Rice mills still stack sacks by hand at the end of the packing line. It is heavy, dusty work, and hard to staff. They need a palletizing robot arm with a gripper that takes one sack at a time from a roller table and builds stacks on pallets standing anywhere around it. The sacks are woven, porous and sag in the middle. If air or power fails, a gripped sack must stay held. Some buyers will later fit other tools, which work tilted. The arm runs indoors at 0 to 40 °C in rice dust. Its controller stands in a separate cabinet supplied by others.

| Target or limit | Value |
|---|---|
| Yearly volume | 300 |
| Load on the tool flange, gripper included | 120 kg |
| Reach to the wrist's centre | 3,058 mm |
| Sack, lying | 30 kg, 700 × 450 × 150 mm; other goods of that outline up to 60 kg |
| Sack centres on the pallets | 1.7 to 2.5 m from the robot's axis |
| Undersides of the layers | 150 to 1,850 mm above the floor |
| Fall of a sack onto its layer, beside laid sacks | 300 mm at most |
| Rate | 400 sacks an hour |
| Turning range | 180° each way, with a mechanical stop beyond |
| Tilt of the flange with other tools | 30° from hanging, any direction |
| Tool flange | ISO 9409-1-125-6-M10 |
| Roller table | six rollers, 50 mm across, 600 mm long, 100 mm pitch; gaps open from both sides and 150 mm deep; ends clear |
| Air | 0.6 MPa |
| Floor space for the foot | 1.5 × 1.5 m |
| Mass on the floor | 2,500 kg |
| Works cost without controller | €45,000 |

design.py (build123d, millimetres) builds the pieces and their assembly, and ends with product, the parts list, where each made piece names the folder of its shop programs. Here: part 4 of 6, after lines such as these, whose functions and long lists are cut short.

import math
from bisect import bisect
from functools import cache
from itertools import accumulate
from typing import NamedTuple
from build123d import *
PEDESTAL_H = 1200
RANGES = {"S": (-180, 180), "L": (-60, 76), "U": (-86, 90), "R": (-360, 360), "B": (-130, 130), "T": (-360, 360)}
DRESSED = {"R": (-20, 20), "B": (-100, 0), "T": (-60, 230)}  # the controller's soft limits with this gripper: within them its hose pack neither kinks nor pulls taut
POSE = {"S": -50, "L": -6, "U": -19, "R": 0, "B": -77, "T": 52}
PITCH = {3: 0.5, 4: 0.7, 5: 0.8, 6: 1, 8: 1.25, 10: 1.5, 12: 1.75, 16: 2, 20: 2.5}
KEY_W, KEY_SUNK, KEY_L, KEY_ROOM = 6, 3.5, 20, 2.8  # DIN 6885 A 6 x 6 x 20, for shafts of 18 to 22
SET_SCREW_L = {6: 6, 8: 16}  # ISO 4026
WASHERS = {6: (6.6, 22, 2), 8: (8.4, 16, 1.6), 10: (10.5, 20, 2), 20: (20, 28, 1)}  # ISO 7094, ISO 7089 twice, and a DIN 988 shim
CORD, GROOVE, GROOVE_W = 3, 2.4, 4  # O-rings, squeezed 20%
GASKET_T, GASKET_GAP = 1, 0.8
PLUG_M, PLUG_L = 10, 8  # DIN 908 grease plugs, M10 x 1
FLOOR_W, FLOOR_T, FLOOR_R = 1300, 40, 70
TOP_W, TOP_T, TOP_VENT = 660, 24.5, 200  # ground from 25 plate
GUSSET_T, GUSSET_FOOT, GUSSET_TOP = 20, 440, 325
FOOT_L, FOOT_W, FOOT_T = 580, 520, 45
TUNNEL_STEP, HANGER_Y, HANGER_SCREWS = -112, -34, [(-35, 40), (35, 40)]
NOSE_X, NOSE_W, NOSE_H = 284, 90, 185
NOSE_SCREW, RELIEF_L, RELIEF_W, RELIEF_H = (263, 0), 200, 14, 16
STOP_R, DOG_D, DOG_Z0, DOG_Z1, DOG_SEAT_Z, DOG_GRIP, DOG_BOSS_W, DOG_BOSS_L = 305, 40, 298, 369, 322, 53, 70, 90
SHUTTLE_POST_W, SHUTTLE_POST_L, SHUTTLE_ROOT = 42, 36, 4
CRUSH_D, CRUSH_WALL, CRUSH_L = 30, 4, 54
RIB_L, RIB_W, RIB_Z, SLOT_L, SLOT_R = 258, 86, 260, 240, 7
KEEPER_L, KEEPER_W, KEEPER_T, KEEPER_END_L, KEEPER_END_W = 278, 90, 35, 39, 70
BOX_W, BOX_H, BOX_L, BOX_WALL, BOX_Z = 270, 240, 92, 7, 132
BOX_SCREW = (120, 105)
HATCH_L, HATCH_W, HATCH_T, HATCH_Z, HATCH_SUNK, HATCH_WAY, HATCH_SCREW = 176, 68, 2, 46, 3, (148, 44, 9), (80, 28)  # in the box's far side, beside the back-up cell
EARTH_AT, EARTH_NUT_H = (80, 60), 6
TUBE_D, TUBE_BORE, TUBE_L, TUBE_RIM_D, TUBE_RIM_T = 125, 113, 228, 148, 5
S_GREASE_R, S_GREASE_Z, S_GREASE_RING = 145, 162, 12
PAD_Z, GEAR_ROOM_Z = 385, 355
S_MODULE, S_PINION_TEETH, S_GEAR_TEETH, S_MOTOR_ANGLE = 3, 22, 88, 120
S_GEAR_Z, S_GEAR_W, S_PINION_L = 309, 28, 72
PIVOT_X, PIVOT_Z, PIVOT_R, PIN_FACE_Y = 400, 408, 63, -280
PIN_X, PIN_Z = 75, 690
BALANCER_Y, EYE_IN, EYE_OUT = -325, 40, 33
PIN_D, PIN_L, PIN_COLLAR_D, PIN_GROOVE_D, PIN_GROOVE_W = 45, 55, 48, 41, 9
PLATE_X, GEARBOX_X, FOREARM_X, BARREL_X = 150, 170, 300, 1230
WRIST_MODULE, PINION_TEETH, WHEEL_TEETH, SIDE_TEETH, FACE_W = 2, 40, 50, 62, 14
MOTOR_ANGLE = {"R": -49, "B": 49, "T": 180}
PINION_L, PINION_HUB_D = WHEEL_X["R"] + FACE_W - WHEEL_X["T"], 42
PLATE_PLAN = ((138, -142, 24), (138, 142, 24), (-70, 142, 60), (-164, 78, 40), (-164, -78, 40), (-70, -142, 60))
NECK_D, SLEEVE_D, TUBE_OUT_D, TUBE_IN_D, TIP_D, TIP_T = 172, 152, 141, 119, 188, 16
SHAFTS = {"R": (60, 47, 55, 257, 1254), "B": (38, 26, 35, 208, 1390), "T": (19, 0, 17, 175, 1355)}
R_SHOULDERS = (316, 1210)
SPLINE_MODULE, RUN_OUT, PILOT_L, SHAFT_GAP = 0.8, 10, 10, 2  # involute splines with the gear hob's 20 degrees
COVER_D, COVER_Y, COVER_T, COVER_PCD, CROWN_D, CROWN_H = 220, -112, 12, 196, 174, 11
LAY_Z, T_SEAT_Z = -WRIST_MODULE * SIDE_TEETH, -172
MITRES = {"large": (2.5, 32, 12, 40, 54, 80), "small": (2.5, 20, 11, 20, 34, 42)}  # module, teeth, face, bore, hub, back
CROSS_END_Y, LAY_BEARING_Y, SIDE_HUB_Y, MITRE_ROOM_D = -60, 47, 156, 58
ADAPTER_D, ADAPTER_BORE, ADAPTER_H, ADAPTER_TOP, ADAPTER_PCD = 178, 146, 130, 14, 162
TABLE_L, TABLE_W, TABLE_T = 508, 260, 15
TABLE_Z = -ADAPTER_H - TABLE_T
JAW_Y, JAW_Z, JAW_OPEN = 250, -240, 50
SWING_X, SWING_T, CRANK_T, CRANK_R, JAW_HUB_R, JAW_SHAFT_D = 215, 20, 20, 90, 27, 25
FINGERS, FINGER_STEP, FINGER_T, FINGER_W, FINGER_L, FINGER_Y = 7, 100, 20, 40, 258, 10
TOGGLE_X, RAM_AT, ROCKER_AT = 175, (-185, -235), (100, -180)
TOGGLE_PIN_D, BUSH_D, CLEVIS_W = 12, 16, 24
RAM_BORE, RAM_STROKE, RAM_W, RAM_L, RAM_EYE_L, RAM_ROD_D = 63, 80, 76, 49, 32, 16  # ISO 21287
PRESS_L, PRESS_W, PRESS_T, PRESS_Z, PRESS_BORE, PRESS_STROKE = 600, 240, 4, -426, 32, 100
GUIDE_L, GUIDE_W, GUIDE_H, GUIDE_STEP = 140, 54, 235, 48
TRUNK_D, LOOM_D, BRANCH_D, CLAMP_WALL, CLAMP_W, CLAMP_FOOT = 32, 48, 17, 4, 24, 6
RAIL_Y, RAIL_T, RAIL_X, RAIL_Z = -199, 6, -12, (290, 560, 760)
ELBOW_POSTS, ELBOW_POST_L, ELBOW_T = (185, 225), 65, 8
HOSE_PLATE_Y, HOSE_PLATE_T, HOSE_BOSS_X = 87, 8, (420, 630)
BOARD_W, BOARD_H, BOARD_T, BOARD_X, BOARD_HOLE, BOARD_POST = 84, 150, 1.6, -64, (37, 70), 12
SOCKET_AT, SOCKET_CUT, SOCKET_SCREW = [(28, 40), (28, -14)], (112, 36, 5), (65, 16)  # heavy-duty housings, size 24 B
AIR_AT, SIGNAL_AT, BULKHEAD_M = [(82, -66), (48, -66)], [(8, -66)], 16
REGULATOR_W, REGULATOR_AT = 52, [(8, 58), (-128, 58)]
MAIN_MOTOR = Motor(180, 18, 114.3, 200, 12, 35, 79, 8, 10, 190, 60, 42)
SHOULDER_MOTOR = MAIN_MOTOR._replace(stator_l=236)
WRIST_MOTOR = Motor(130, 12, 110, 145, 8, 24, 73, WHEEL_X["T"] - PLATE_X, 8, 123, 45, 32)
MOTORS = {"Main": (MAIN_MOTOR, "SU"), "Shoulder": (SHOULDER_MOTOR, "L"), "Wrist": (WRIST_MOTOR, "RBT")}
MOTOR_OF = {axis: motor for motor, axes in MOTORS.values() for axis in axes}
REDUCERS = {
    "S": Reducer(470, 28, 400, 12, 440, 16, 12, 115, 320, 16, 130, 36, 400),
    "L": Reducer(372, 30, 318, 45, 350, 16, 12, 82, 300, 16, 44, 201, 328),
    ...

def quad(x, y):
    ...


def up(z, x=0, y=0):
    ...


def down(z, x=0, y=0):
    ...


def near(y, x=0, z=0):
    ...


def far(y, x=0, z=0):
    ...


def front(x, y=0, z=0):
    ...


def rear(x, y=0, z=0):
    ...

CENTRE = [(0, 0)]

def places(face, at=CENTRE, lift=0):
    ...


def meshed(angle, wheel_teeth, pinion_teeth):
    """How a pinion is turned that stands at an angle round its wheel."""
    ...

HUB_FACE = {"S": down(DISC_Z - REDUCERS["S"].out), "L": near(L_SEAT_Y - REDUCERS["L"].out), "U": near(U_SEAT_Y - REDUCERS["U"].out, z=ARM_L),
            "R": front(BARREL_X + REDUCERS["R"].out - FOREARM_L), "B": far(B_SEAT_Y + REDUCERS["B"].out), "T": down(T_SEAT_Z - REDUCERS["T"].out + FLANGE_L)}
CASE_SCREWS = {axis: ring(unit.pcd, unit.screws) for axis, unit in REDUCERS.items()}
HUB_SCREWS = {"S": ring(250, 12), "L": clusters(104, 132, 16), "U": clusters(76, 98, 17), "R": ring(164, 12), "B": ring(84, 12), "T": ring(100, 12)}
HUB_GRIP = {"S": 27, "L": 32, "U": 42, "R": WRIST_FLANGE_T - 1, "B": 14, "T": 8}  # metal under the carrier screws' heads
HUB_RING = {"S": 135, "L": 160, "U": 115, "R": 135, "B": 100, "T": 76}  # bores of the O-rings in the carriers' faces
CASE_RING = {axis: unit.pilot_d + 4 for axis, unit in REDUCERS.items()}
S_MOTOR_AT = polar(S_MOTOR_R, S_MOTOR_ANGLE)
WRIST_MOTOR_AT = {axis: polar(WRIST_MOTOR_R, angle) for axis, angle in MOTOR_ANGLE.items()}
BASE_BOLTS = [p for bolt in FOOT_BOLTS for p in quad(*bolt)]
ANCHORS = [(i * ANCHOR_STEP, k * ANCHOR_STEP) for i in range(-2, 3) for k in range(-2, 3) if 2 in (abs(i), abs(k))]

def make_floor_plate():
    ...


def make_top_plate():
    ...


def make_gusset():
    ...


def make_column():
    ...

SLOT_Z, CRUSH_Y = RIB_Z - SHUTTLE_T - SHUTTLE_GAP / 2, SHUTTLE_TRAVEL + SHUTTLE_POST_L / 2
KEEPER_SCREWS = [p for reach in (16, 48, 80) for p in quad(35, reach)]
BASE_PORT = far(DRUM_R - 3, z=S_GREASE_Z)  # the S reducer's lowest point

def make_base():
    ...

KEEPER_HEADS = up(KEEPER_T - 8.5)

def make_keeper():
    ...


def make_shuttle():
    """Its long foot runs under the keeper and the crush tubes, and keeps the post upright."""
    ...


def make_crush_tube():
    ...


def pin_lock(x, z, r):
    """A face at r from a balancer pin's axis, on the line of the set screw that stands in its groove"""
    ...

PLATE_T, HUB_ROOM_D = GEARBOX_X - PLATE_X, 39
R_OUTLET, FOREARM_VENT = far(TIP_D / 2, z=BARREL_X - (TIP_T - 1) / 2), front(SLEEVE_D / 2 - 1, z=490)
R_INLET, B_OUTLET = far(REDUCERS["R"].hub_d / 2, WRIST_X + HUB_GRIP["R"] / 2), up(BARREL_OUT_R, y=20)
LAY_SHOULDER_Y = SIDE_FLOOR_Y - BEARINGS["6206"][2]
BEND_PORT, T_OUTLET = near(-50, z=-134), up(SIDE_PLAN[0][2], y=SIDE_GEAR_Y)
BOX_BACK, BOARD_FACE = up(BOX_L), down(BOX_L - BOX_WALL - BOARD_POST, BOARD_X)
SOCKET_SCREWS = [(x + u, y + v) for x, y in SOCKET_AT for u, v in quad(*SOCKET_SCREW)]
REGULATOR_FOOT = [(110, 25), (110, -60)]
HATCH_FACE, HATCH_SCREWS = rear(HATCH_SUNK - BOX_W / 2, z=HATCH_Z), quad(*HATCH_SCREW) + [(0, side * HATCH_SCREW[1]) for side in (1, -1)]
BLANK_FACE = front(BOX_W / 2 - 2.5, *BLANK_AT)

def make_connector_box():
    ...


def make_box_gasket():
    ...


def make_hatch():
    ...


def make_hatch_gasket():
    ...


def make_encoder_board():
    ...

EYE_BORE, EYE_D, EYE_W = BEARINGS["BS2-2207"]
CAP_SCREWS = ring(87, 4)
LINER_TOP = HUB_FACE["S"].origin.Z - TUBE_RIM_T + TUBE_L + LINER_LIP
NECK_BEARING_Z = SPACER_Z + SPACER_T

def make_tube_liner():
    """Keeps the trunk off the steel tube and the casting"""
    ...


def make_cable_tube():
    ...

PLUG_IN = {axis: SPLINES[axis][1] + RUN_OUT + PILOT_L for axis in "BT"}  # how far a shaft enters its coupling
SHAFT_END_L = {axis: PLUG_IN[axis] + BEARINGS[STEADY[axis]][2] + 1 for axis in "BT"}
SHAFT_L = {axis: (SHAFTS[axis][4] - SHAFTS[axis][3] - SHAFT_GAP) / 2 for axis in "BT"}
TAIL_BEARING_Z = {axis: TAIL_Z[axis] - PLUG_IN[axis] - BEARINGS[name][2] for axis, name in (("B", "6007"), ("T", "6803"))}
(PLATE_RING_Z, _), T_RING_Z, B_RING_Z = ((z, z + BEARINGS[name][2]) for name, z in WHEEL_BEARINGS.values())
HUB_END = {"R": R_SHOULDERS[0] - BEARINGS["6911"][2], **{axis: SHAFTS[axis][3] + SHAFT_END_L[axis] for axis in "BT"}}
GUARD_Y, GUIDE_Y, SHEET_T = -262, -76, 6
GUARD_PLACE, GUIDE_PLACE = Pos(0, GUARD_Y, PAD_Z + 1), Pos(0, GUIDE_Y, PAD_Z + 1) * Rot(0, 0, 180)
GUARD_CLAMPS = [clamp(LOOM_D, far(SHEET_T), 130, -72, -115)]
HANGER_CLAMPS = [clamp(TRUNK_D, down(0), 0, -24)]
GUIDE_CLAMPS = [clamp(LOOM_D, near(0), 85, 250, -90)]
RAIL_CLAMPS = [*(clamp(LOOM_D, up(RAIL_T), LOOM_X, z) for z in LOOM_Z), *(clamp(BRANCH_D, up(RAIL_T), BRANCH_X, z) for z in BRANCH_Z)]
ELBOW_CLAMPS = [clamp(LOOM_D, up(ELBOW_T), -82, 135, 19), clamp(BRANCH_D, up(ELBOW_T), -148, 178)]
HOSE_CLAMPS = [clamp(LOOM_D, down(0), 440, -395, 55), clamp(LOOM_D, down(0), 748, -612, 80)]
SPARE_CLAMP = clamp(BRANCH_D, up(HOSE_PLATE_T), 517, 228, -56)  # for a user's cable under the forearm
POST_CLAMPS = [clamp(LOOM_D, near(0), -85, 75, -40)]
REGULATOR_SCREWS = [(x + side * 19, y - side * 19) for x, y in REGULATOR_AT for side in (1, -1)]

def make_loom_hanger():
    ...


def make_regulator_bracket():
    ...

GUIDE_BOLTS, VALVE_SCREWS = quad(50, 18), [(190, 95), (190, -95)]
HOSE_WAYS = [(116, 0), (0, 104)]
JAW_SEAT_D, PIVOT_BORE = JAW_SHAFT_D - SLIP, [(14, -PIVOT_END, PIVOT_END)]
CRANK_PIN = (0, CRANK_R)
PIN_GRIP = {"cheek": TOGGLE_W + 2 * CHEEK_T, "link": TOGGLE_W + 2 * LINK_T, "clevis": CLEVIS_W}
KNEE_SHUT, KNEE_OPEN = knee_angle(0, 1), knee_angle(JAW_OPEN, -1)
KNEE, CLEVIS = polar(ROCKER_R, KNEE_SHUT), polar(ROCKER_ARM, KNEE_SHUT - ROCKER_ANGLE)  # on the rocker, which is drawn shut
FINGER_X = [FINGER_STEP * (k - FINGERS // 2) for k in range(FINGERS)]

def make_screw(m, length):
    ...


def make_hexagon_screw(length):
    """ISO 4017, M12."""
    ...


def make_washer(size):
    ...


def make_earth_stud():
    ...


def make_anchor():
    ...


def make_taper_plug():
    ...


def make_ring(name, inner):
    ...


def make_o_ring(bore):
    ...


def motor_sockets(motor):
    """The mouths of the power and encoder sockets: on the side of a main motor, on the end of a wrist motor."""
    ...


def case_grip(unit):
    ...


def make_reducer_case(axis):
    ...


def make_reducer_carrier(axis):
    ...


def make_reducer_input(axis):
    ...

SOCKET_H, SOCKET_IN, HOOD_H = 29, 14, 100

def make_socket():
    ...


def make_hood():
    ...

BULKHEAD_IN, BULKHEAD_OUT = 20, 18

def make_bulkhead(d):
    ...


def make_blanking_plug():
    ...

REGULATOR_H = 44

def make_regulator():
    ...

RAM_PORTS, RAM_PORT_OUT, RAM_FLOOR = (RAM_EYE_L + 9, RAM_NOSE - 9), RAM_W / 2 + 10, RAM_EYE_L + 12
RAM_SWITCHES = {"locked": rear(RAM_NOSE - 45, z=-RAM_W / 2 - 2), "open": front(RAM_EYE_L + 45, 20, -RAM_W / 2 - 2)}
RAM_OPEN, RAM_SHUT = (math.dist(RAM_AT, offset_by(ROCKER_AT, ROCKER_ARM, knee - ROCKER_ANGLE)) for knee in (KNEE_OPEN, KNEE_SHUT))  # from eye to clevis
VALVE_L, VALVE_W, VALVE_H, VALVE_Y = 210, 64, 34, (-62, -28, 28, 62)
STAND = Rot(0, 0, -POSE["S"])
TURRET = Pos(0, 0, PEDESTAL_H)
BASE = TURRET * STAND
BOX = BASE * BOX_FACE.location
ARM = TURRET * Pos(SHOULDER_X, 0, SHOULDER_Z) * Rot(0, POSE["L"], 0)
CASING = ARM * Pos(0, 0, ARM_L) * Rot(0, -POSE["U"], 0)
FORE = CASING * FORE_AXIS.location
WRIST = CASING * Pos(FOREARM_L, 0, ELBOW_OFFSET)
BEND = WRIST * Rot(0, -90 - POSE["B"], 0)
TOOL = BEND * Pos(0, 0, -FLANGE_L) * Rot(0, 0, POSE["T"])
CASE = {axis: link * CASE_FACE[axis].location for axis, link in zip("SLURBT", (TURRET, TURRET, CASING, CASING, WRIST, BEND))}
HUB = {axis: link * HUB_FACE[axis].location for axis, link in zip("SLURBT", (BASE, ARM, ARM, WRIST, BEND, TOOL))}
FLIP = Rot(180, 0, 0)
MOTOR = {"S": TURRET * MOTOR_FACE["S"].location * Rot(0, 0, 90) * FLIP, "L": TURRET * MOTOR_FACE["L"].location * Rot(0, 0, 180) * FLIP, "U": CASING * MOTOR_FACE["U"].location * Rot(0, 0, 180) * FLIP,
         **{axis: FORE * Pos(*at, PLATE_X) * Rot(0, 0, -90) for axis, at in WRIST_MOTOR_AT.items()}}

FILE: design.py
ROTOR = {**MOTOR, "S": TURRET * Pos(*S_MOTOR_AT, PAD_Z) * meshed(S_MOTOR_ANGLE, S_GEAR_TEETH, S_PINION_TEETH) * FLIP,
         **{axis: FORE * Pos(*at, PLATE_X) * meshed(MOTOR_ANGLE[axis], WHEEL_TEETH, PINION_TEETH) for axis, at in WRIST_MOTOR_AT.items()}}
CROSS_TURN = (90 + POSE["B"]) % (360 / MITRES["small"][1])  # the T train stands so that its first mitre pair meshes
CROSS = BEND * far(0).location * Rot(0, 0, CROSS_TURN)
LAY = BEND * far(0, z=LAY_Z).location * Rot(0, 0, -90 - CROSS_TURN)
T_INPUT = CASE["T"] * Rot(0, 0, 90 + CROSS_TURN)
HALF_TURN = Rot(0, 0, 180)
NECK = WRIST * rear(0).location
SIDES = [TOOL, TOOL * HALF_TURN]
JAWS = [side * Pos(0, JAW_Y, JAW_Z) * Rot(JAW_OPEN, 0, 0) for side in SIDES]
ACROSS = Plane.YZ.location
RAIL = ARM * near(RAIL_Y).location
ELBOW_PLATE = CASING * near(-PLATE_PLAN[0][0] - ELBOW_POST_L).location
HOSE_PLATE = CASING * near(HOSE_PLATE_Y + HOSE_PLATE_T).location
HOSE_POST = TOOL * Pos(-TABLE_L / 2, 0, -ADAPTER_H) * Rot(0, 0, -90)
REGULATOR_BRACKET = BOX * Pos(BOX_W / 2 + SHEET_T, 0, BOX_L) * Rot(0, 0, 90)
HANGER = BOX * far(HANGER_Y, z=TUNNEL_STEP).location * HALF_TURN
VALVES = TOOL * Pos(VALVE_SCREWS[0][0], 0, -ADAPTER_H)


def aimed(pin, other):
    """A pin's frame, turned about the pin so that its X points at another."""
    return Plane(pin.position, other.position - pin.position, pin.z_axis.direction).location


def on(link, face, at=CENTRE, lift=0):
    return [link * place for place in places(face, at, lift)]


PINS = [TURRET * near(BALANCER_Y, PIVOT_X, PIVOT_Z).location, ARM * near(BALANCER_Y, PIN_X, PIN_Z).location]
EYES = [aimed(*PINS), aimed(*PINS[::-1])]
ROCKERS = [side * ACROSS * Pos(*ROCKER_AT, TOGGLE_X) * Rot(0, 0, KNEE_OPEN - KNEE_SHUT) for side in SIDES]
CRANK_PINS = [jaw * ACROSS * Pos(*CRANK_PIN, TOGGLE_X) for jaw in JAWS]
LINKS = [aimed(rocker * Pos(*KNEE), pin) for rocker, pin in zip(ROCKERS, CRANK_PINS)]
RAMS = [aimed(side * ACROSS * Pos(*RAM_AT, TOGGLE_X), rocker * Pos(*CLEVIS)) for side, rocker in zip(SIDES, ROCKERS)]
RODS = [aimed(rocker * Pos(*CLEVIS), ram) for rocker, ram in zip(ROCKERS, RAMS)]
JAW_STROKE = round(RAM_SHUT - RAM_OPEN, 2)
TOGGLE_PINS = {"cheek": ROCKERS + RAMS, "link": LINKS + CRANK_PINS, "clevis": RODS}
SHUTTLE_Y = (DOG_D + SHUTTLE_POST_L) / 2 + 1  # where the dog last left it
SHUTTLE_PLACE, KEEPER = BASE * Pos(-STOP_R, SHUTTLE_Y, SLOT_Z), BASE * Pos(-STOP_R, 0, RIB_Z)
CLAMPS = [(link, c) for link, clamps in ((HANGER, HANGER_CLAMPS), (TURRET * GUIDE_PLACE, GUIDE_CLAMPS), (TURRET * GUARD_PLACE, GUARD_CLAMPS), (RAIL, RAIL_CLAMPS), (ELBOW_PLATE, ELBOW_CLAMPS), (HOSE_PLATE, [*HOSE_CLAMPS, SPARE_CLAMP]), (HOSE_POST, POST_CLAMPS)) for c in clamps]
TRUNK_CLAMPS, WIDE_CLAMPS, BRANCH_CLAMPS = ([link * c.face.location for link, c in CLAMPS if c.d == d] for d in (TRUNK_D, LOOM_D, BRANCH_D))
LOOM_CLAMPS, CONDUIT_CLAMPS = WIDE_CLAMPS[:5], WIDE_CLAMPS[5:]
COVER = WRIST * near(COVER_Y).location
TABLE = TOOL * Pos(0, 0, TABLE_Z)
POST_AT = [(PLATE_X + PLATE_T / 2, z) for z in ELBOW_POSTS]


def on_both(links, face, at=CENTRE):
    return [place for link in links for place in on(link, face, at)]


def keys(shaft, cuts):
    return [shaft * cut.face.offset(-cut.depth).location for cut in cuts]


def set_screw(hub, shaft_d, z, m=6):
    """Where a set screw stands whose tip bears on the shaft from the hub's +Y."""
    return hub * far(shaft_d / 2 + SET_SCREW_L[m], z=z).location


PINIONS = {axis: ROTOR[axis] * Pos(0, 0, MOTOR_OF[axis].collar_l) for axis in "SRBT"}
PINION_ENDS = {axis: place * Pos(0, 0, S_PINION_L if axis == "S" else PINION_L) for axis, place in PINIONS.items()}
LARGE_MITRES = [NECK, WRIST * far(0).location]
SMALL_MITRES = [NECK, LAY, CROSS, T_INPUT * Pos(0, 0, T_SEAT_Z - LAY_Z)]
LENGTHS = {axis: [FORE * Pos(0, 0, SHAFTS[axis][3] + k * (SHAFT_L[axis] + SHAFT_GAP)) for k in (0, 1)] for axis in "BT"}
COUPLINGS = {axis: [length * down(SHAFT_L[axis] + SHAFT_GAP + PLUG_IN[axis]).location for length in LENGTHS[axis]] for axis in "BT"}
B_STEADIES, T_STEADIES = ([length * Pos(0, 0, SHAFT_L[axis] - SHAFT_END_L[axis]) for length in LENGTHS[axis]] for axis in "BT")
BEARINGS_AT = {"6806": [FORE * Pos(0, 0, PLATE_RING_Z)], "6005": [FORE * Pos(0, 0, T_RING_Z[0])], "6009": [FORE * Pos(0, 0, B_RING_Z[0])],
               "6911": [FORE * Pos(0, 0, z) for z in (HUB_END["R"], R_SHOULDERS[1])], "6807": B_STEADIES[:1], "6803": [*T_STEADIES, NECK * Pos(0, 0, TAIL_BEARING_Z["T"])],
               "6008": [NECK * Pos(0, 0, NECK_BEARING_Z)], "6007": [NECK * Pos(0, 0, TAIL_BEARING_Z["B"])], "6006": [LAY * Pos(0, 0, LAY_BEARING_Y)], "6206": [LAY * Pos(0, 0, LAY_SHOULDER_Y)],
               "BS2-2207": [pin * Pos(0, 0, -EYE_W / 2) for pin in PINS]}
JAW_LOCKS = [set_screw(jaw * ACROSS * Rot(0, 0, turn), JAW_SEAT_D, x) for jaw in JAWS for x, turn in ((TOGGLE_X, -90), (SWING_X + SWING_T / 2, 0), (-SWING_X - SWING_T / 2, 0))]
PIN_LOCKS = [link * pin_lock(x, z, PIN_GROOVE_D / 2 + SET_SCREW_L[8]).location for link, x, z in ((TURRET, PIVOT_X, PIVOT_Z), (ARM, PIN_X, PIN_Z))]


def tines(short):
    return [jaw * ACROSS * Pos(0, 0, x - FINGER_T / 2) for k, jaw in enumerate(JAWS) for x in FINGER_X[(k + short) % 2::2]]


def each(spots, piece):
    return [place * piece for place in spots]


def each_ring(bearing, inner):
    return each(BEARINGS_AT[bearing], make_ring(bearing, inner))


# ---- Words of the product
BLUE, BLACK, CHARCOAL, GREY, BRIGHT, DARK = "#1f4aa8 paint", "#121214 paint", "#232429 paint", "#7d7f82 paint", "steel", "blackened steel"
STEEL, IRON, GEAR_STEEL, ALUMINIUM, SHEET_ALUMINIUM = "mild steel S235", "ductile iron", "case-hardening steel 16MnCr5", "aluminium 6061-T6", "aluminium 5052-H32"
STRONG_STEEL, SHAFT_STEEL, RUBBER = "structural steel S355", "alloy steel 42CrMo4", "rubber NBR"
MOTOR_TORQUE, EFFICIENCY = {MAIN_MOTOR: (35, 87.6), SHOULDER_MOTOR: (48, 119), WRIST_MOTOR: (11.5, 28.7)}, 0.78
MAIN_SERVO, SHOULDER_SERVO, WRIST_SERVO = (f"AC servo motor 400 V {kw} kW, {rated} N m, 4000 rpm at most, with shaft seal, 24 V brake and absolute encoder"
                                           for kw, (rated, _) in zip((5.5, 7.5, 1.8), MOTOR_TORQUE.values()))
MOTOR_WIRE = {MAIN_MOTOR: (6, 21), SHOULDER_MOTOR: (10, 26), WRIST_MOTOR: (1.5, 7.5)}  # mm2 and amps
SPEED = {"S": 125, "L": 115, "U": 125, "R": 182, "B": 175, "T": 265}
BALANCER_KN, SACK_Z = 24, -520
BALANCER = f"nitrogen gas spring balancer {BALANCER_KN} kN, stroke 300, with eyes"
RAM = f"compact pneumatic cylinder ISO 21287, bore {RAM_BORE}, stroke {RAM_STROKE}, with self-adjusting air cushions for 4.8 J at both ends, ball eye, rod clevis, two reed switches and throttled push-in fittings"
PRESS = f"guided pneumatic cylinder, bore {PRESS_BORE}, stroke {PRESS_STROKE}, with push-in ports"
JAW_BAR, PRESS_BAR, MAIN_BAR = 5, 3, 6  # the two regulators, and the air main
CONNECTOR = "heavy-duty connector size 24 B with a frame for six crimp modules, bulkhead housing and latched hood with M40 gland"


def made(folder, material, finish):
    return {"folder": folder, "material": material, "finish": finish}


def bought(name, finish, grams, material="steel", threads=()):
    return {"bought": name, "finish": finish, "material": material, "grams": grams, **({"threads": threads} if threads else {})}


def cap_screw(m, length, finish=DARK):
    return {"bought": f"ISO4762 M{m}x{length}", "finish": finish}


def grub(m):
    return {"bought": f"ISO4026 M{m}x{SET_SCREW_L[m]}", "finish": DARK}


def o_ring(bore):
    return {"bought": f"ORING {bore}x{CORD}"}


def mitre(size, hand, grams):
    module, teeth, _, bore, *_ = MITRES[size]
    return bought(f"case-hardened and ground spiral mitre gear, {hand} hand, module {module}, {teeth} teeth, bore {bore} with {'spline' if size == 'large' else 'keyway'}", BRIGHT, grams)


def ball_bearing(size, grams):
    return bought(f"sealed ball bearing {size}", BRIGHT, grams)


def toggle_pin(name):
    length = round(PIN_GRIP[name]) + 4
    return bought(f"hardened headed pin {TOGGLE_PIN_D} x {length} with circlip groove", BRIGHT, round(6 + 0.89 * length))


def bush(length):
    return bought(f"sintered bronze bush ISO 2795, {TOGGLE_PIN_D} x {BUSH_D} x {length}", "phosphor bronze", 0.6 * length, "phosphor bronze")


def reducer(axis):
    return f"cycloidal reducer, {REDUCERS[axis].flange_d} across, {REDUCERS[axis].ratio}:1, with main bearings, lip seal and input gear"


def female(m, at, z0, z1):
    return [{"male": False, "d": m, "pitch": PITCH[m], "from": [*p, z0], "to": [*p, z1]} for p in at]


def male(m, z, pitch=0):
    return {"male": True, "d": m, "pitch": pitch or PITCH[m], "from": [0, 0, 0], "to": [0, 0, z]}


def carrier_threads(axis):
    unit = REDUCERS[axis]
    return female(unit.hub_screw, HUB_SCREWS[axis], unit.out, unit.out - 2 * unit.hub_screw)


def shaft_thread(motor):
    return female(motor.screw, CENTRE, motor.shaft_l, motor.shaft_l - 26)


KEY = bought(f"parallel key DIN 6885 A {KEY_W} x {KEY_W} x {KEY_L}", BRIGHT, 5)
GREASE_PLUG = bought("screw plug DIN 908 M10 x 1 with captive seal", "zinc steel", 8, threads=[male(PLUG_M, -PLUG_L, 1)])
EYE_THREADS = female(6, CAP_SCREWS, EYE_OUT, EYE_OUT - 14)
BULKHEAD_THREAD = [male(BULKHEAD_M, -BULKHEAD_IN, 1.5)]


def copies(name, last, first=1):
    return [f"{name}-{k}" for k in range(first, last + 1)]


def point(frame, x=0, y=0, z=0):
    return [round(v, 3) for v in (frame * Pos(x, y, z)).position]


def way(frame, x=0, y=0, z=0):
    return [round(v, 6) for v in ((frame * Pos(x, y, z)).position - frame.position).normalized()]


def put(names, frame=Pos(), x=0, y=0, z=0):
    """A step: the copies come from so far off along a frame's axes."""
    step = {"put": [names] if isinstance(names, str) else names}
    return {**step, "from": way(frame, x, y, z), "travel": math.hypot(x, y, z)} if x or y or z else step


def lead(names, frame, *moves):
    """A step of several straight moves, from the place outward."""
    return {**put(names), "path": [[round(v, 3) for v in (frame * Pos(*move)).position - frame.position] for move in moves]}


def from_outside(name, frame, at, back):
    """Flange screws that are brought in from the side, one by one."""
    return [lead(f"{name}-{k}", frame, (0, 0, back), (x, y, 0)) for k, (x, y) in enumerate(at, 1)]


def screwed(name, spots, *numbers):
    return [put(f"{name}-{k}", spots[k - 1], z=20) for k in numbers]


def group(name, *steps):
    return {"group": name, "steps": list(steps)}


def rings(name, k=1):
    return [f"{name} inner ring-{k}", f"{name} outer ring-{k}"]


def fitted(name, shaft, housing=None, k=1):
    """The inner ring is pressed on; without a housing, the outer ring slides in its seat."""
    return [[ring_name, other, "press"] for ring_name, other in zip(rings(name, k), (shaft, housing)) if other]


def motor_parts(axis):
    kind, k = next((kind, axes.index(axis) + 1) for kind, (_, axes) in MOTORS.items() if axis in axes)
    return [f"{kind} motor {part}-{k}" for part in ("stator", "rotor", "brake", "encoder")] + [*copies(f"{kind} motor bearing", 3 * k, 3 * k - 2), f"{kind} motor seal-{k}"]


WRIST_PINIONS = {"R": "End pinion-1", "B": "Middle pinion-1", "T": "End pinion-2"}


def motor_case(axis):
    return [name for name in motor_parts(axis) if "rotor" not in name]


def motor_group(axis, *fittings):
    *unit, seal = motor_parts(axis)
    return group(f"{axis} motor", put(unit), *(put(name, MOTOR[axis], z=160) for name in (seal, *fittings)))


def reducer_group(axis, *steps):
    unit = [f"{axis} reducer {part}-1" for part in ("case", "carrier", "input")[:2 if axis in "LU" else 3]]
    return group(f"{axis} reducer", put(unit), put(f"{axis} case seal-1", CASE[axis], z=-60), put(f"{axis} hub seal-1", CASE[axis], z=30), *steps)


def jaw_group(k):
    jaw, longs = JAWS[k - 1], (FINGERS + 1) // 2

    def share(name, count):
        return copies(name, k * count, (k - 1) * count + 1)
    blades = copies("Long tine", longs) + copies("Short tine", FINGERS - longs) if k == 1 else copies("Long tine", FINGERS, longs + 1) + copies("Short tine", FINGERS, FINGERS - longs + 1)
    return group(f"jaw {k}", put(f"Pivot shaft-{k}"), put(f"Crank-{k}", jaw, x=180), put(f"Toggle bush-{4 + k}", jaw, x=30),
                 put(f"Swing arm-{2 * k - 1}", jaw, x=60), put(f"Swing arm-{2 * k}", jaw, x=-60), *screwed("Jaw set screw", JAW_LOCKS, *range(3 * k - 2, 3 * k + 1)),
                 put(rings("Pivot bearing", 2 * k - 1), jaw, x=30), put(rings("Pivot bearing", 2 * k), jaw, x=-30),
                 put(f"Jaw bar-{k}", jaw, y=80), put(share("Jaw bar screw", 6), jaw, y=60), put(share("Finger", FINGERS), jaw, y=60), put(share("Finger screw", 2 * FINGERS), jaw, y=60),
                 put(f"Apron-{k}", jaw, y=-80), put(share("Apron screw", FINGERS), jaw, y=-30), put(blades, jaw, z=-40), put(share("Tine screw", 2 * FINGERS), jaw, x=30))


def toggle_steps(k):
    side = SIDES[k - 1]

    def pinned(name, pin, clip):
        return put(f"{name} pin-{pin}", side, x=-55), put(f"Pin clip-{clip}", side, x=8)
    return [group(f"rocker {k}", put(f"Rocker-{k}"), put([f"Toggle bush-{k}", f"Toggle bush-{2 + k}", f"Clevis bush-{k}"], side, x=30),
                  put(f"Link-{2 * k - 1}", side, x=20), put(f"Link-{2 * k}", side, x=-20), *pinned("Link", k, 4 + k),
                  put([f"Jaw cylinder barrel-{k}", f"Jaw cylinder rod-{k}"], RODS[k - 1], x=100), *pinned("Clevis", k, 8 + k),
                  put(f"Cheek-{2 * k - 1}", side, x=60), put(f"Cheek-{2 * k}", side, x=-60), *pinned("Cheek", k, k), *pinned("Cheek", 2 + k, 2 + k)),
            put(f"@rocker {k}", side, z=-200), put(copies("Cheek screw", 6 * k, 6 * k - 5), side, z=40), *pinned("Link", 2 + k, 6 + k)]


def shaft_group(axis):
    """The two lengths of a long shaft, with the steady bearing and the coupling between them."""
    return group(f"{axis} shaft", put(f"{axis} shaft-1"), put(rings(f"{axis} steady bearing"), FORE, z=60),
                 group(f"{axis} front length", put(f"{axis} shaft-2"), put(f"{axis} coupling-1", FORE, z=-60)), put(f"@{axis} front length", FORE, z=60),
                 *[put(rings("T steady bearing", 2), FORE, z=60)] * (axis == "T"))


def wrist_group():
    """The wrist is built and shimmed on the bench; every press in it is straight. The cross shaft takes its bearings while both its ends are open, so that the far end is backed."""
    return group(
        "wrist", put("Wrist base-1"),
        group("spindle", put("T spindle-1"), put("Mitre shim-1", NECK, z=-30), put("Spindle key-1", NECK, x=20), put("Small left mitre gear-1", NECK, z=-40), put("Thrust bearing-1", NECK, z=200)),
        group("cartridge", put("Cartridge-1"), put(rings("Neck bearing"), NECK, z=-40), put("Neck circlip-1", NECK, z=-20), put("B quill-1", NECK, z=170), put(rings("Tail bearing"), NECK, z=70),
              put("Needle bearing-1", NECK, z=-20), put("Mitre spacer-1", NECK, z=-40), put("Large left mitre gear-1", NECK, z=-40), put("@spindle", NECK, z=-220),
              put(rings("T steady bearing", 3), NECK, z=50), put("T coupling-2", NECK, z=50), put("B coupling-2", NECK, z=120)),
        put("@cartridge", NECK, z=220), put(copies("Cartridge screw", 4), NECK, z=90), put("Taper plug-3", y=20), put("Taper plug-4", WRIST, z=40),
        group("cross shaft", put("Cross shaft-1"), put("Mitre shim-3", y=-120), put("Cross shaft key-1", CROSS, x=20), put("Small right mitre gear-1", y=-120)), put("@cross shaft", y=200),
        reducer_group("B", put("Mitre spacer-2", y=-50), put("Large right mitre gear-1", y=-50)), put("@B reducer", y=160), put(copies("B case screw", 24), y=70),
        put("Bend housing-1", y=280), put(copies("B hub screw", 12), y=70), put(rings("Cross bearing"), y=60), put("Cross spacer-1", y=40), lead("Cross shaft key-2", CROSS, (8, 0, 0), (0, 0, 40)),
        put(rings("Cover bearing"), y=-80), put("Wrist cover seal-1", y=-20), put("Wrist cover-1", y=-90), put(copies("Wrist cover screw", 8), y=-30), put("Wrist grease plug-1", y=-20),
        put("Bend grease plug-1", y=-40), put("Taper plug-5", BEND, z=30),
        group("lay shaft", put("Lay shaft-1"), put(rings("Mitre bearing"), y=-60), put(rings("Lay bearing"), y=60), put("Lay spacer-1", y=40), put("Mitre shim-2", y=-40), put(copies("Lay shaft key", 2), LAY, x=30),
              put("Small left mitre gear-2", y=-40)),
        put("@lay shaft", y=200), put(["Cross retainer-1", "Lay retainer-1"], y=40), put(copies("Retainer screw", 8), y=40),
        put("Side gear-1", y=40), put("Side gear-2", y=40), put(copies("Side gear washer", 2), y=20), put(copies("Side gear screw", 2), y=30),
        put("Side gasket-1", y=20), put("Side cover-1", y=30), put(copies("Side cover screw", 8), y=30),
        reducer_group("T", put("Mitre shim-4", BEND, z=40), lead("Input key-1", T_INPUT, (4.5, 0, 0), (0, 0, -40)), put("Small right mitre gear-2", BEND, z=40)), put("@T reducer", BEND, z=-90), put(copies("T case screw", 16), BEND, z=-60),
        put("Tool flange-1", BEND, z=-30), put(copies("T hub screw", 12), BEND, z=-40), put("Dowel-1", BEND, z=-30))


def clamp_steps(name, spots):
    return [step for k, spot in enumerate(spots, 1) for step in (put(f"{name}-{k}", spot, z=8), put(copies(f"{name} screw", 2 * k, 2 * k - 1), spot, z=20))]


def hinge(name, parent, child, frame, axis=(0, 0, 1), **more):
    return {"name": name, "type": "hinge", "on": parent, "moves": child, "at": point(frame), "axis": way(frame, *axis), **more}


def main_axis(axis, parent, child, sense):
    limits = {name: [end - POSE[axis] for end in table[axis]] for name, table in (("range", RANGES), ("soft_limits", DRESSED)) if axis in table}
    return hinge(axis, parent, child, CASE[axis], (0, 0, sense), **limits)


def couple(follower, driver, ratio, *between, **more):
    return {"follows": follower, "drive": driver, "ratio": ratio, "between": list(between), **more}


def reduction(follower, axis, sense):
    return couple(follower, axis, sense * REDUCERS[axis].ratio, f"{axis} reducer input-1", f"{axis} reducer carrier-1", unit=True)


def thrust(bore, bar):
    return bar / 10 * math.pi * bore ** 2 / 4


def drive(axis):
    stage = S_GEAR_TEETH / S_PINION_TEETH if axis == "S" else WHEEL_TEETH / PINION_TEETH if axis in "RBT" else 1
    rated, peak = (round(torque * stage * REDUCERS[axis].ratio * EFFICIENCY, -1) for torque in MOTOR_TORQUE[MOTOR_OF[axis]])
    return {"joint": axis, "by": motor_parts(axis)[:2], "rated": rated, "peak": peak, "speed": SPEED[axis], "brake": True, **({"with": {"B": "R", "T": "B"}[axis]} if axis in "BT" else {})}


# ---- Wiring
LINK_NETS = ["+5V", "+5V", "GND", "GND", *(f"{axis}_{line}" for axis in "TBRULS" for line in ("PS", "NPS")), "FG", "FG"]
LOOM_COVER, BRANCH_COVER, DRESS_COVER = "dark grey conduit 36", "grey sleeve", "conduit 36"
MODULE_W = 14.7
BOX_PULL = 250  # the connector box is wired so far off the base; shut, each tail lies in a loop behind it
HOSE = {"kind": "black PU air hose", "d": 8}
GRIPPER_NETS = ["IO_24V", "IO_0V", "JAWS_SHUT", "JAWS_OPEN", "PRESS_DOWN", "PRESS_UP", "JAWS_LOCKED", "PRESS_PRESSURE", "JAWS_OPENED"]
PORT_Z, INLET_Y, OUTLET_Y, PRESS_PORT_Z = 21, (-77, -63, -44), (0, 37, 68), (-215, -355)


def encoder_nets(axis):
    """FG is the screen's drain wire, which the board takes to the box and on to the controller."""
    return ["PG5V", "GND", "BAT", "GND", f"{axis}_PS", f"{axis}_NPS", "FG"]


def end(copy, by, frame, **more):
    """An end whose plug or wires leave along the frame's Z."""
    return {"on": copy, "by": by, "at": point(frame), "out": way(frame, z=1), "row": way(frame, 1), **more}


def held(name, spots, d):
    return {f"{name.lower()} {k}": {"by": f"{name} clamp-{k}", "at": point(spot, z=d / 2 + CLAMP_WALL), "along": way(spot, y=1)} for k, spot in enumerate(spots, 1)}


def run(cover, *via):
    return {"via": list(via), "cover": cover}


def motor_ends(axis):
    brake, encoder = motor_parts(axis)[2:4]
    power, signal = (MOTOR[axis] * mouth.location for mouth in motor_sockets(MOTOR_OF[axis]))
    return {f"{axis} power": end(brake, "M23 6" if axis in "RBT" else "M40 6", power, keyed="axis label and lead length"), f"{axis} encoder": end(encoder, "M17 7", signal, keyed="axis label and lead length"),
            f"{axis} board": {"board": "Encoder board-1", "ref": f"J{'SLURBT'.index(axis) + 1}", "keyed": "axis label"}}


def motor_wires(axis):
    (mm2, amps), k = MOTOR_WIRE[MOTOR_OF[axis]], "SLURBT".index(axis)
    ways = [*range(4 * k + 1, 4 * k + 5), 2 * k + 25, 2 * k + 26]
    cores = [(f"{axis}_U", mm2, "red", amps), (f"{axis}_V", mm2, "white", amps), (f"{axis}_W", mm2, "blue", amps), ("PE", mm2, "green-yellow", 0), (f"{axis}_BRAKE", 0.5, "brown", 1), ("BRAKE_0V", 0.5, "black", 1)]
    return [[net, f"power.{ways[pin - 1]}", f"{axis} power.{pin}", f"{size} mm2 {colour} flex {'PTFE ' * (size >= 6)}600 V", load] for pin, (net, size, colour, load) in enumerate(cores, 1)]


def multicore(kind, start, finish, nets, amps):
    colours = ("white", "brown", "green", "yellow", "grey", "pink", "blue", "red", "black")
    return {"kind": kind, "from": start, "to": finish, "cores": [[net, str(pin), str(pin), colour, amps] for pin, (net, colour) in enumerate(zip(nets, colours), 1)]}


def course(frame, *points):
    return [point(frame, *p) for p in points]


def breakout(frame, at, along):
    return {"at": point(frame, *at), "along": way(frame, *along)}


def link_harness():
    insert = BOX * down(BOX_L - SOCKET_IN, *SOCKET_AT[0]).location
    colours = ["red", "red", "black", "black", *["blue", "white"] * 6, "green", "green"]
    return {"name": "Encoder link", "after": "Socket screw-1", "runs": [run("twisted", "socket", 150, "board")],
            "ends": {"socket": end("Cable socket-1", "ferrule", insert, pins=contacts(insert, (0, 6, 3, 4.6, 7))), "board": {"board": "Encoder board-1", "ref": "J7"}},
            "wires": [[net, f"socket.{pin}", f"board.{pin}", f"AWG24 {colour}", 0.4 if pin < 5 else 0.03] for pin, (net, colour) in enumerate(zip(LINK_NETS, colours), 1)]}


def earth_lead():
    stud = BOX * Plane((*EARTH_AT, TUNNEL_STEP + EARTH_NUT_H), (0, 0, 1), (0, -1, 0)).location
    terminal = BOX * down(BOX_L - SOCKET_IN, SOCKET_AT[1][0] + 48, SOCKET_AT[1][1]).location
    return {"name": "Earth", "after": "Earth stud-1", "ends": {"socket": end("Cable socket-2", "screw", terminal, amps=40, mm2=6), "base": end("Earth stud-1", "ring M6", stud)},
            "runs": [["socket", 480, *course(BOX, (80, 55, 20), (15, 75, -10), (10, 30, -70), (65, -10, -80)), "base"]], "wires": [["PE", "socket.1", "base.1", "6 mm2 green-yellow flex"]]}


def arm_harness():
    insert = BOX * down(BOX_L - SOCKET_IN, *SOCKET_AT[1]).location
    inlets = [VALVES * rear(-VALVE_W / 2, y, PORT_Z).location for y in INLET_Y]
    # Four 3-pole modules of 40 A take S, L and U; a 24-pole double module of 10 A and 400 V takes the wrist motors and the brakes.
    ends = {"power": end("Cable socket-2", "ferrule", insert, pins=contacts(insert, (-MODULE_W, 4, 3, MODULE_W, 10), (2 * MODULE_W, 6, 4, 4.6, 7)), amps=40, mm2=10),
            "signal": end("Signal socket-1", "M12 12", BOX * down(BOX_L - BULKHEAD_IN, *SIGNAL_AT[0]).location), "valves": end("Valve island-1", "M12 12", inlets[2])}
    for k, at in enumerate(AIR_AT, 1):
        ends |= {f"air {k}": end(f"Air bulkhead-{k}", "fitting", BOX * down(BOX_L - BULKHEAD_IN, *at).location), f"inlet {k}": end("Valve island-1", "fitting", inlets[k - 1])}
    for axis in "SLURBT":
        ends |= motor_ends(axis)
    holds = {**held("Trunk", TRUNK_CLAMPS, TRUNK_D), **held("Loom", LOOM_CLAMPS, LOOM_D), **held("Conduit", CONDUIT_CLAMPS, LOOM_D), **held("Branch", BRANCH_CLAMPS[:-1], BRANCH_D),
             "S fork": breakout(TURRET, (-265, -45, 585), (-1, 0, 0)), "L fork": breakout(TURRET, (10, 351, 672), (1, 0.5, -0.3)),
             "wrist fork": breakout(CASING, (-152, -182, 262), (-0.4, 1, 0.5)), "U fork": breakout(CASING, (-280, 265, 45), (0, 1, -0.6)), "valve fork": breakout(TOOL, (20, -118, -98), (1, 0.1, -0.1))}
    runs = [
        # in the base
        run("ties", "power", 440, *course(BOX, (5, 0, -10), (0, 45, -45), (55, 55, -45), (85, -10, -35), (45, -58, -35)), "trunk 1"),
        *([name, length, *course(BOX, (x, -88, -55), (-50, -88, -85), (-92, -85, -40), (-65, -85, 10), (-20, -78, -15)), "trunk 1"] for name, length, x in (("signal", 450, 0), ("air 1", 500, 40), ("air 2", 480, 20))),
        *([f"{axis} board", 430 + 6 * k, *course(BOX, (-30, 40, -20), (-65, 65, -65), (-94, -5, -55), (-55, -60, -35)), "trunk 1"] for k, axis in enumerate("SLURBT")),
        # Through S the wires, cables and hoses lie loose and greased, with no sleeve or tie, so that each twists on its own. Some 500 of the run lie along the axis:
        # half a turn is 360 degrees a metre if only that stretch twists, and the cables, 5.2 across, bear 386.
        ["trunk 1", 930, *course(BASE, (-170, 0, 48), (-75, 0, 24), (-15, 0, 50), (0, 0, 110), (0, 0, 330), (0, 0, 550)), *course(TURRET, (-20, -25, 615)), "loom 1"],
        # on the turret
        run("sleeve", "loom 1", 195, "S fork"), run("sleeve", "S fork", 175, "S power"), ["S fork", 235, "S encoder"],
        run("sleeve", "loom 1", 575, *course(TURRET, (-170, 10, 670), (-130, 170, 722)), "L fork"), run("sleeve", "L fork", 115, "L power"), ["L fork", 210, "L encoder"],
        run(LOOM_COVER, "loom 1", 830, *course(TURRET, (-220, -50, 595), (-315, -130, 530), (-220, -228, 492), (20, -228, 440)), "loom 2"),
        # up the lower arm
        run(LOOM_COVER, "loom 2", 650, *course(TURRET, (250, -230, 600), (262, -231, 790)), "loom 3"),
        run(LOOM_COVER, "loom 3", 451, "loom 4"), run(LOOM_COVER, "loom 4", 505, *course(ARM, (-15, -233, 1060)), "loom 5"),
        # behind the elbow
        run("grey sleeve", "loom 5", 165, "wrist fork"),
        *(lead for axis, power, signal in (("R", 225, 190), ("B", 160, 160), ("T", 330, 320)) for lead in (run("sleeve", "wrist fork", power, f"{axis} power"), ["wrist fork", signal, f"{axis} encoder"])),
        run("sleeve", "wrist fork", 553, *course(CASING, (-210, 20, 200)), "U fork"), run("sleeve", "U fork", 120, "U power"), ["U fork", 220, "U encoder"],
        # the gripper's hoses and cable
        run(BRANCH_COVER, "loom 3", 195, "branch 1", 311, "branch 2"), run(BRANCH_COVER, "branch 2", 565, *course(ARM, (-75, -320, 1090)), "branch 3"),
        run(BRANCH_COVER, "branch 3", 1110, *course(CASING, (-160, -170, 280), (-170, 60, 270), (-50, 200, 250), (260, 185, 290)), "conduit 1"),
        run(DRESS_COVER, "conduit 1", 380, "conduit 2"),
        run(DRESS_COVER, "conduit 2", 1950, *course(CASING, (905, -35, 505), (845, -300, 470), (930, -545, 390), (1045, -635, 165), (1155, -505, -45), (1205, -245, -115)), "conduit 3"),
        run("grey braid", "conduit 3", 600, *course(TOOL, (-275, 60, 80), (-200, -40, 90), (-125, -110, -50)), "valve fork"),
        ["valve fork", 148, "inlet 1"], ["valve fork", 154, "inlet 2"], ["valve fork", 134, "valves"]]
    return {"name": "Arm", "after": "Branch clamp screw-6", "ends": ends, "holds": holds, "runs": runs, "wires": [wire for axis in "SLURBT" for wire in motor_wires(axis)],
            "cables": [*(multicore("7x0.14 screened robot cable, twisted pairs and drain wire", f"{axis} board", f"{axis} encoder", encoder_nets(axis), 0.15) for axis in "SLURBT"),
                       multicore("9x0.14 robot cable", "signal", "valves", GRIPPER_NETS, 0.2), *({**HOSE, "from": f"air {k}", "to": f"inlet {k}"} for k in (1, 2))]}


def contacts(insert, *blocks):
    """The crimp contacts on the back of a socket's insert, from blocks (x, columns, rows, their two pitches)."""
    spots = [point(insert, x + dx * (k // rows - (columns - 1) / 2), dy * (k % rows - (rows - 1) / 2)) for x, columns, rows, dx, dy in blocks for k in range(columns * rows)]
    return {str(k): spot for k, spot in enumerate(spots, 1)}


def line(name, cable, start, finish, *via):
    """A harness of one ready-made cable or hose."""
    return {"name": name, "ends": {"a": start, "b": finish}, "runs": [["a", *via, "b"]], "cables": [{**cable, "from": "a", "to": "b"}]}


def gripper_lines():
    hose, lines, way_x = {**HOSE, "d": 6}, [], HOSE_WAYS[0][0]
    for k, (name, side) in enumerate((("cap", -1), ("rod", 1))):
        ports = [end(f"Jaw cylinder barrel-{n}", "fitting", ram * near(-RAM_PORT_OUT, RAM_PORTS[k]).location) for n, ram in enumerate(RAMS, 1)]
        outlets = [end("Valve island-1", "fitting", VALVES * rear(-VALVE_W / 2, y + 7 * side, PORT_Z).location) for y in OUTLET_Y]
        below = (way_x - 4, 7 * side, -138), (way_x - 10, 7 * side - 10, -230), (140, 95 * k - 115, -335)
        lines += [line(f"Jaw 1 {name} hose", hose, outlets[0], ports[0], 400 - 40 * k, *course(SIDES[0], *below)),
                  line(f"Jaw 2 {name} hose", hose, outlets[1], ports[1], 790 - 40 * k, *course(TOOL, (60, 95, -70), (-60, 100, -60), (-way_x, 35, -70)), *course(SIDES[1], *below)),
                  line(f"Press {name} hose", hose, outlets[2], end("Press cylinder body-1", "fitting", TOOL * far(GUIDE_W / 2, z=PRESS_PORT_Z[k]).location), 320 + 120 * k, *course(TOOL, (50, 105, -90), (5 * side, 104, -140)))]
        over = course(TOOL, *([(140, 0, -30)], [(150, 50, -15), (50, 105, -40), (-60, 108, -40), (-130, 30, -60)])[k])
        for state, x, length, under in (("locked", 8, 370, (way_x, -95, -205)), ("open", 24, 310, (way_x, -30, -200))):
            lines.append(line(f"Jaw {k + 1} {state} switch", {"kind": "ready-made sensor cable", "d": 3, "amps": 0.05}, end("Valve island-1", "M8 3", VALVES * Pos(x * side, 0, VALVE_H)),
                              end(f"Jaw cylinder barrel-{k + 1}", "lead", RAMS[k] * RAM_SWITCHES[state].location), length + 360 * k, *over, *course(SIDES[k], (way_x + 8, 0, -138), under)))
    return lines


def supply_lines():
    """What hangs from the connector box and runs off along the floor, to the controller and the air main."""
    def fall(k, d):
        y, z = -470 - (0, 25, 48, 60, 72)[k], FLOOR_T - PEDESTAL_H + d / 2 + 1
        return {"by": "open", "at": point(BASE, FLOOR_W / 2, y, z), "out": way(BASE, -1)}, course(BASE, (10, y, z + 10), (300, y, z + 3))
    lines = []
    for k, (name, d, amps) in enumerate((("Encoder cable", 16, 1), ("Power cable", 28, 26))):
        floor, landing = fall(k, d)
        hood = end(f"Cable socket-{k + 1}", "heavy-duty", BOX * Pos(*SOCKET_AT[k], BOX_L + SOCKET_H + HOOD_H), drawn=f"Cable hood-{k + 1}", amps=40, keyed="coding pins")
        lines.append(line(name, {"kind": f"ready-made robot {name.lower()}", "d": d, "amps": amps}, hood, floor, 2400 - 80 * k, *course(BASE, (-700 + 25 * k, -40, 20), (-660 + 25 * k, -240, -480), (-400 + 25 * k, -440, -920)), *landing))
    for k, at in enumerate(REGULATOR_AT):
        regulator, name = REGULATOR_BRACKET * near(-REGULATOR_H / 2, *at).location, f"Air regulator-{k + 1}"
        floor, landing = fall(k + 2, HOSE["d"])
        lines += [line(f"Air supply {k + 1}", HOSE, end(name, "fitting", regulator * (rear(-REGULATOR_W / 2) if k else front(REGULATOR_W / 2)).location), floor, 2480 - 490 * k,
                       *course(BOX, (165, 170, 240), (175, 60, 360), (190, -170, 260))[3 * k:], *course(BASE, (-430, -340, -480 - 20 * k), (-220, -480, -920)), *landing),
                  line(f"Air jumper {k + 1}", HOSE, end(name, "fitting", regulator * far(REGULATOR_W / 2).location), end(f"Air bulkhead-{k + 1}", "fitting", BOX * Pos(*AIR_AT[k], BOX_L + BULKHEAD_OUT)), 480,
                       *course(BOX, (120, -10 - 110 * k, 330)))]
    floor, landing = fall(4, 7)
    return [*lines, line("Gripper cable", {"kind": "ready-made sensor cable", "d": 7, "amps": 0.5}, end("Signal socket-1", "M12 12", BOX * Pos(*SIGNAL_AT[0], BOX_L + BULKHEAD_OUT)), floor, 2110,
                         *course(BASE, (-600, -30, -60), (-480, -330, -520), (-240, -520, -950)), *landing)]


if __name__ == "__main__":
    assembly = Compound(children=[
        STAND * make_floor_plate(),  # Floor plate-1

        STAND * Pos(0, 0, FLOOR_T) * make_column(),  # Column-1
        *each([STAND * Rot(0, 0, 90 * k) * near(GUSSET_T / 2, z=FLOOR_T).location for k in range(4)], make_gusset()),  # Gusset
        BASE * Pos(0, 0, -TOP_T) * make_top_plate(),  # Top plate-1
        *each(on(STAND, up(FLOOR_T), ANCHORS), make_anchor()),  # Anchor
        BASE * make_base(),  # Base-1
        *each(on(BASE, up(FOOT_T - 2), BASE_BOLTS), make_screw(20, 65)),  # Base bolt
        BASE * Pos(*NOSE_SCREW, NOSE_H) * make_hexagon_screw(16),  # Nose screw-1
        SHUTTLE_PLACE * make_shuttle(),  # Shuttle-1
        KEEPER * make_keeper(),  # Keeper-1
        *each(on_both([KEEPER, KEEPER * HALF_TURN], far(CRUSH_Y, z=KEEPER_T - CRUSH_D / 2)), make_crush_tube()),  # Crush tube
        *each(on(KEEPER, KEEPER_HEADS, KEEPER_SCREWS), make_screw(8, 45)),  # Keeper screw
        *each([link * face.location for link, face in ((BASE, BASE_PORT), (FORE, R_OUTLET), (WRIST, R_INLET), (WRIST, B_OUTLET), (BEND, T_OUTLET))], make_taper_plug()),  # Taper plug
        BASE * Pos(0, 0, HUB_FACE["S"].origin.Z - TUBE_RIM_T) * make_cable_tube(),  # Cable tube-1
        BASE * down(LINER_TOP).location * make_tube_liner(),  # Tube liner-1
        HANGER * make_loom_hanger(),  # Loom hanger-1
        *each(on(BOX, up(TUNNEL_STEP + SHEET_T), HANGER_SCREWS), make_screw(8, 16)),  # Hanger screw
        *each(on(BOX, up(TUNNEL_STEP), [EARTH_AT]), make_earth_stud()),  # Earth stud
        BOX * Pos(0, 0, (GASKET_GAP - GASKET_T) / 2) * make_box_gasket(),  # Box gasket-1
        BOX * make_connector_box(),  # Connector box-1
        *each(on(BOX, BOX_BACK, quad(*BOX_SCREW)), make_screw(8, 110)),  # Box screw
        BOX * HATCH_FACE.offset((GASKET_GAP - GASKET_T) / 2).location * make_hatch_gasket(),  # Hatch gasket-1
        BOX * HATCH_FACE.offset(GASKET_GAP).location * make_hatch(),  # Hatch-1
        *each(on(BOX, HATCH_FACE, HATCH_SCREWS, GASKET_GAP + HATCH_T), make_screw(4, 10)),  # Hatch screw
        BOX * BLANK_FACE.location * make_blanking_plug(),  # Blanking plug-1
        BOX * BOARD_FACE.location * make_encoder_board(),  # Encoder board-1
        *each(on(BOX, BOARD_FACE, quad(*BOARD_HOLE), BOARD_T), make_screw(3, 8)),  # Board screw
        *each(on(BOX, BOX_BACK, SOCKET_AT), make_socket()),  # Cable socket
        *each(on(BOX, BOX_BACK, SOCKET_AT, SOCKET_H), make_hood()),  # Cable hood
        *each(on(BOX, BOX_BACK, SOCKET_SCREWS, 5), make_screw(4, 12)),  # Socket screw
        *each(on(BOX, BOX_BACK, AIR_AT), make_bulkhead(17)),  # Air bulkhead
        *each(on(BOX, BOX_BACK, SIGNAL_AT), make_bulkhead(15)),  # Signal socket
        REGULATOR_BRACKET * make_regulator_bracket(),  # Regulator bracket-1
        *each(on(BOX, BOX_BACK, REGULATOR_FOOT, SHEET_T), make_screw(6, 12)),  # Regulator bracket screw
        *each(on(REGULATOR_BRACKET, near(0), REGULATOR_AT), make_regulator()),  # Air regulator
        *each(on(REGULATOR_BRACKET, near(0), REGULATOR_SCREWS, REGULATOR_H), make_screw(5, 50)),  # Regulator screw
        CASE["S"] * make_reducer_case("S"),  # S reducer case-1
        HUB["S"] * Pos(0, 0, -REDUCERS["S"].out) * make_reducer_carrier("S"),  # S reducer carrier-1
        CASE["S"] * make_reducer_input("S"),  # S reducer input-1
        *each(on(CASE["S"], up(case_grip(REDUCERS["S"])), CASE_SCREWS["S"]), make_screw(12, 50)),  # S case screw
        *each(on(HUB["S"], up(HUB_GRIP["S"]), HUB_SCREWS["S"]), make_screw(16, 50)),  # S hub screw
        CASE["S"] * Pos(0, 0, GROOVE / 2) * make_o_ring(CASE_RING["S"]),  # S case seal-1
        HUB["S"] * Pos(0, 0, -GROOVE / 2) * make_o_ring(HUB_RING["S"]),  # S hub seal-1
        HUB["S"] * Pos(0, -S_GREASE_R, -GROOVE / 2) * make_o_ring(S_GREASE_RING),  # S grease seal-1
        CASE["L"] * make_reducer_case("L"),  # L reducer case-1
        HUB["L"] * Pos(0, 0, -REDUCERS["L"].out) * make_reducer_carrier("L"),  # L reducer carrier-1
        MOTOR["L"] * make_reducer_input("L"),  # L reducer input-1
        *each(on(CASE["L"], up(case_grip(REDUCERS["L"])), CASE_SCREWS["L"]), make_screw(12, 50)),  # L case screw
        *each(on(HUB["L"], up(HUB_GRIP["L"]), HUB_SCREWS["L"]), make_screw(16, 55)),  # L hub screw
        CASE["L"] * Pos(0, 0, GROOVE / 2) * make_o_ring(CASE_RING["L"]),  # L case seal-1
        HUB["L"] * Pos(0, 0, -GROOVE / 2) * make_o_ring(HUB_RING["L"]),  # L hub seal-1
        CASE["U"] * make_reducer_case("U"),  # U reducer case-1
        HUB["U"] * Pos(0, 0, -REDUCERS["U"].out) * make_reducer_carrier("U"),  # U reducer carrier-1
        MOTOR["U"] * make_reducer_input("U"),  # U reducer input-1
        *each(on(CASE["U"], up(case_grip(REDUCERS["U"])), CASE_SCREWS["U"]), make_screw(12, 50)),  # U case screw
        *each(on(HUB["U"], up(HUB_GRIP["U"]), HUB_SCREWS["U"]), make_screw(12, 60)),  # U hub screw
        CASE["U"] * Pos(0, 0, GROOVE / 2) * make_o_ring(CASE_RING["U"]),  # U case seal-1
        HUB["U"] * Pos(0, 0, -GROOVE / 2) * make_o_ring(HUB_RING["U"]),  # U hub seal-1
        CASE["R"] * make_reducer_case("R"),  # R reducer case-1
        HUB["R"] * Pos(0, 0, -REDUCERS["R"].out) * make_reducer_carrier("R"),  # R reducer carrier-1
        CASE["R"] * make_reducer_input("R"),  # R reducer input-1
        *each(on(FORE, down(BARREL_X - TIP_T + 1), CASE_SCREWS["R"]), make_washer(8)),  # R case washer
        *each(on(FORE, down(BARREL_X - TIP_T + 1), CASE_SCREWS["R"], WASHERS[8][2]), make_screw(8, 30)),  # R case screw
        *each(on(HUB["R"], up(HUB_GRIP["R"]), HUB_SCREWS["R"]), make_screw(8, 30)),  # R hub screw
        CASE["R"] * Pos(0, 0, GROOVE / 2) * make_o_ring(CASE_RING["R"]),  # R case seal-1
        HUB["R"] * Pos(0, 0, -GROOVE / 2) * make_o_ring(HUB_RING["R"]),  # R hub seal-1
        CASE["B"] * make_reducer_case("B"),  # B reducer case-1
        HUB["B"] * Pos(0, 0, -REDUCERS["B"].out) * make_reducer_carrier("B"),  # B reducer carrier-1
        CASE["B"] * make_reducer_input("B"),  # B reducer input-1
        *each(on(CASE["B"], up(case_grip(REDUCERS["B"])), CASE_SCREWS["B"]), make_screw(6, 45)),  # B case screw
        *each(on(HUB["B"], up(HUB_GRIP["B"]), HUB_SCREWS["B"]), make_screw(10, 30)),  # B hub screw
        CASE["B"] * Pos(0, 0, GROOVE / 2) * make_o_ring(CASE_RING["B"]),  # B case seal-1
        HUB["B"] * Pos(0, 0, -GROOVE / 2) * make_o_ring(HUB_RING["B"]),  # B hub seal-1
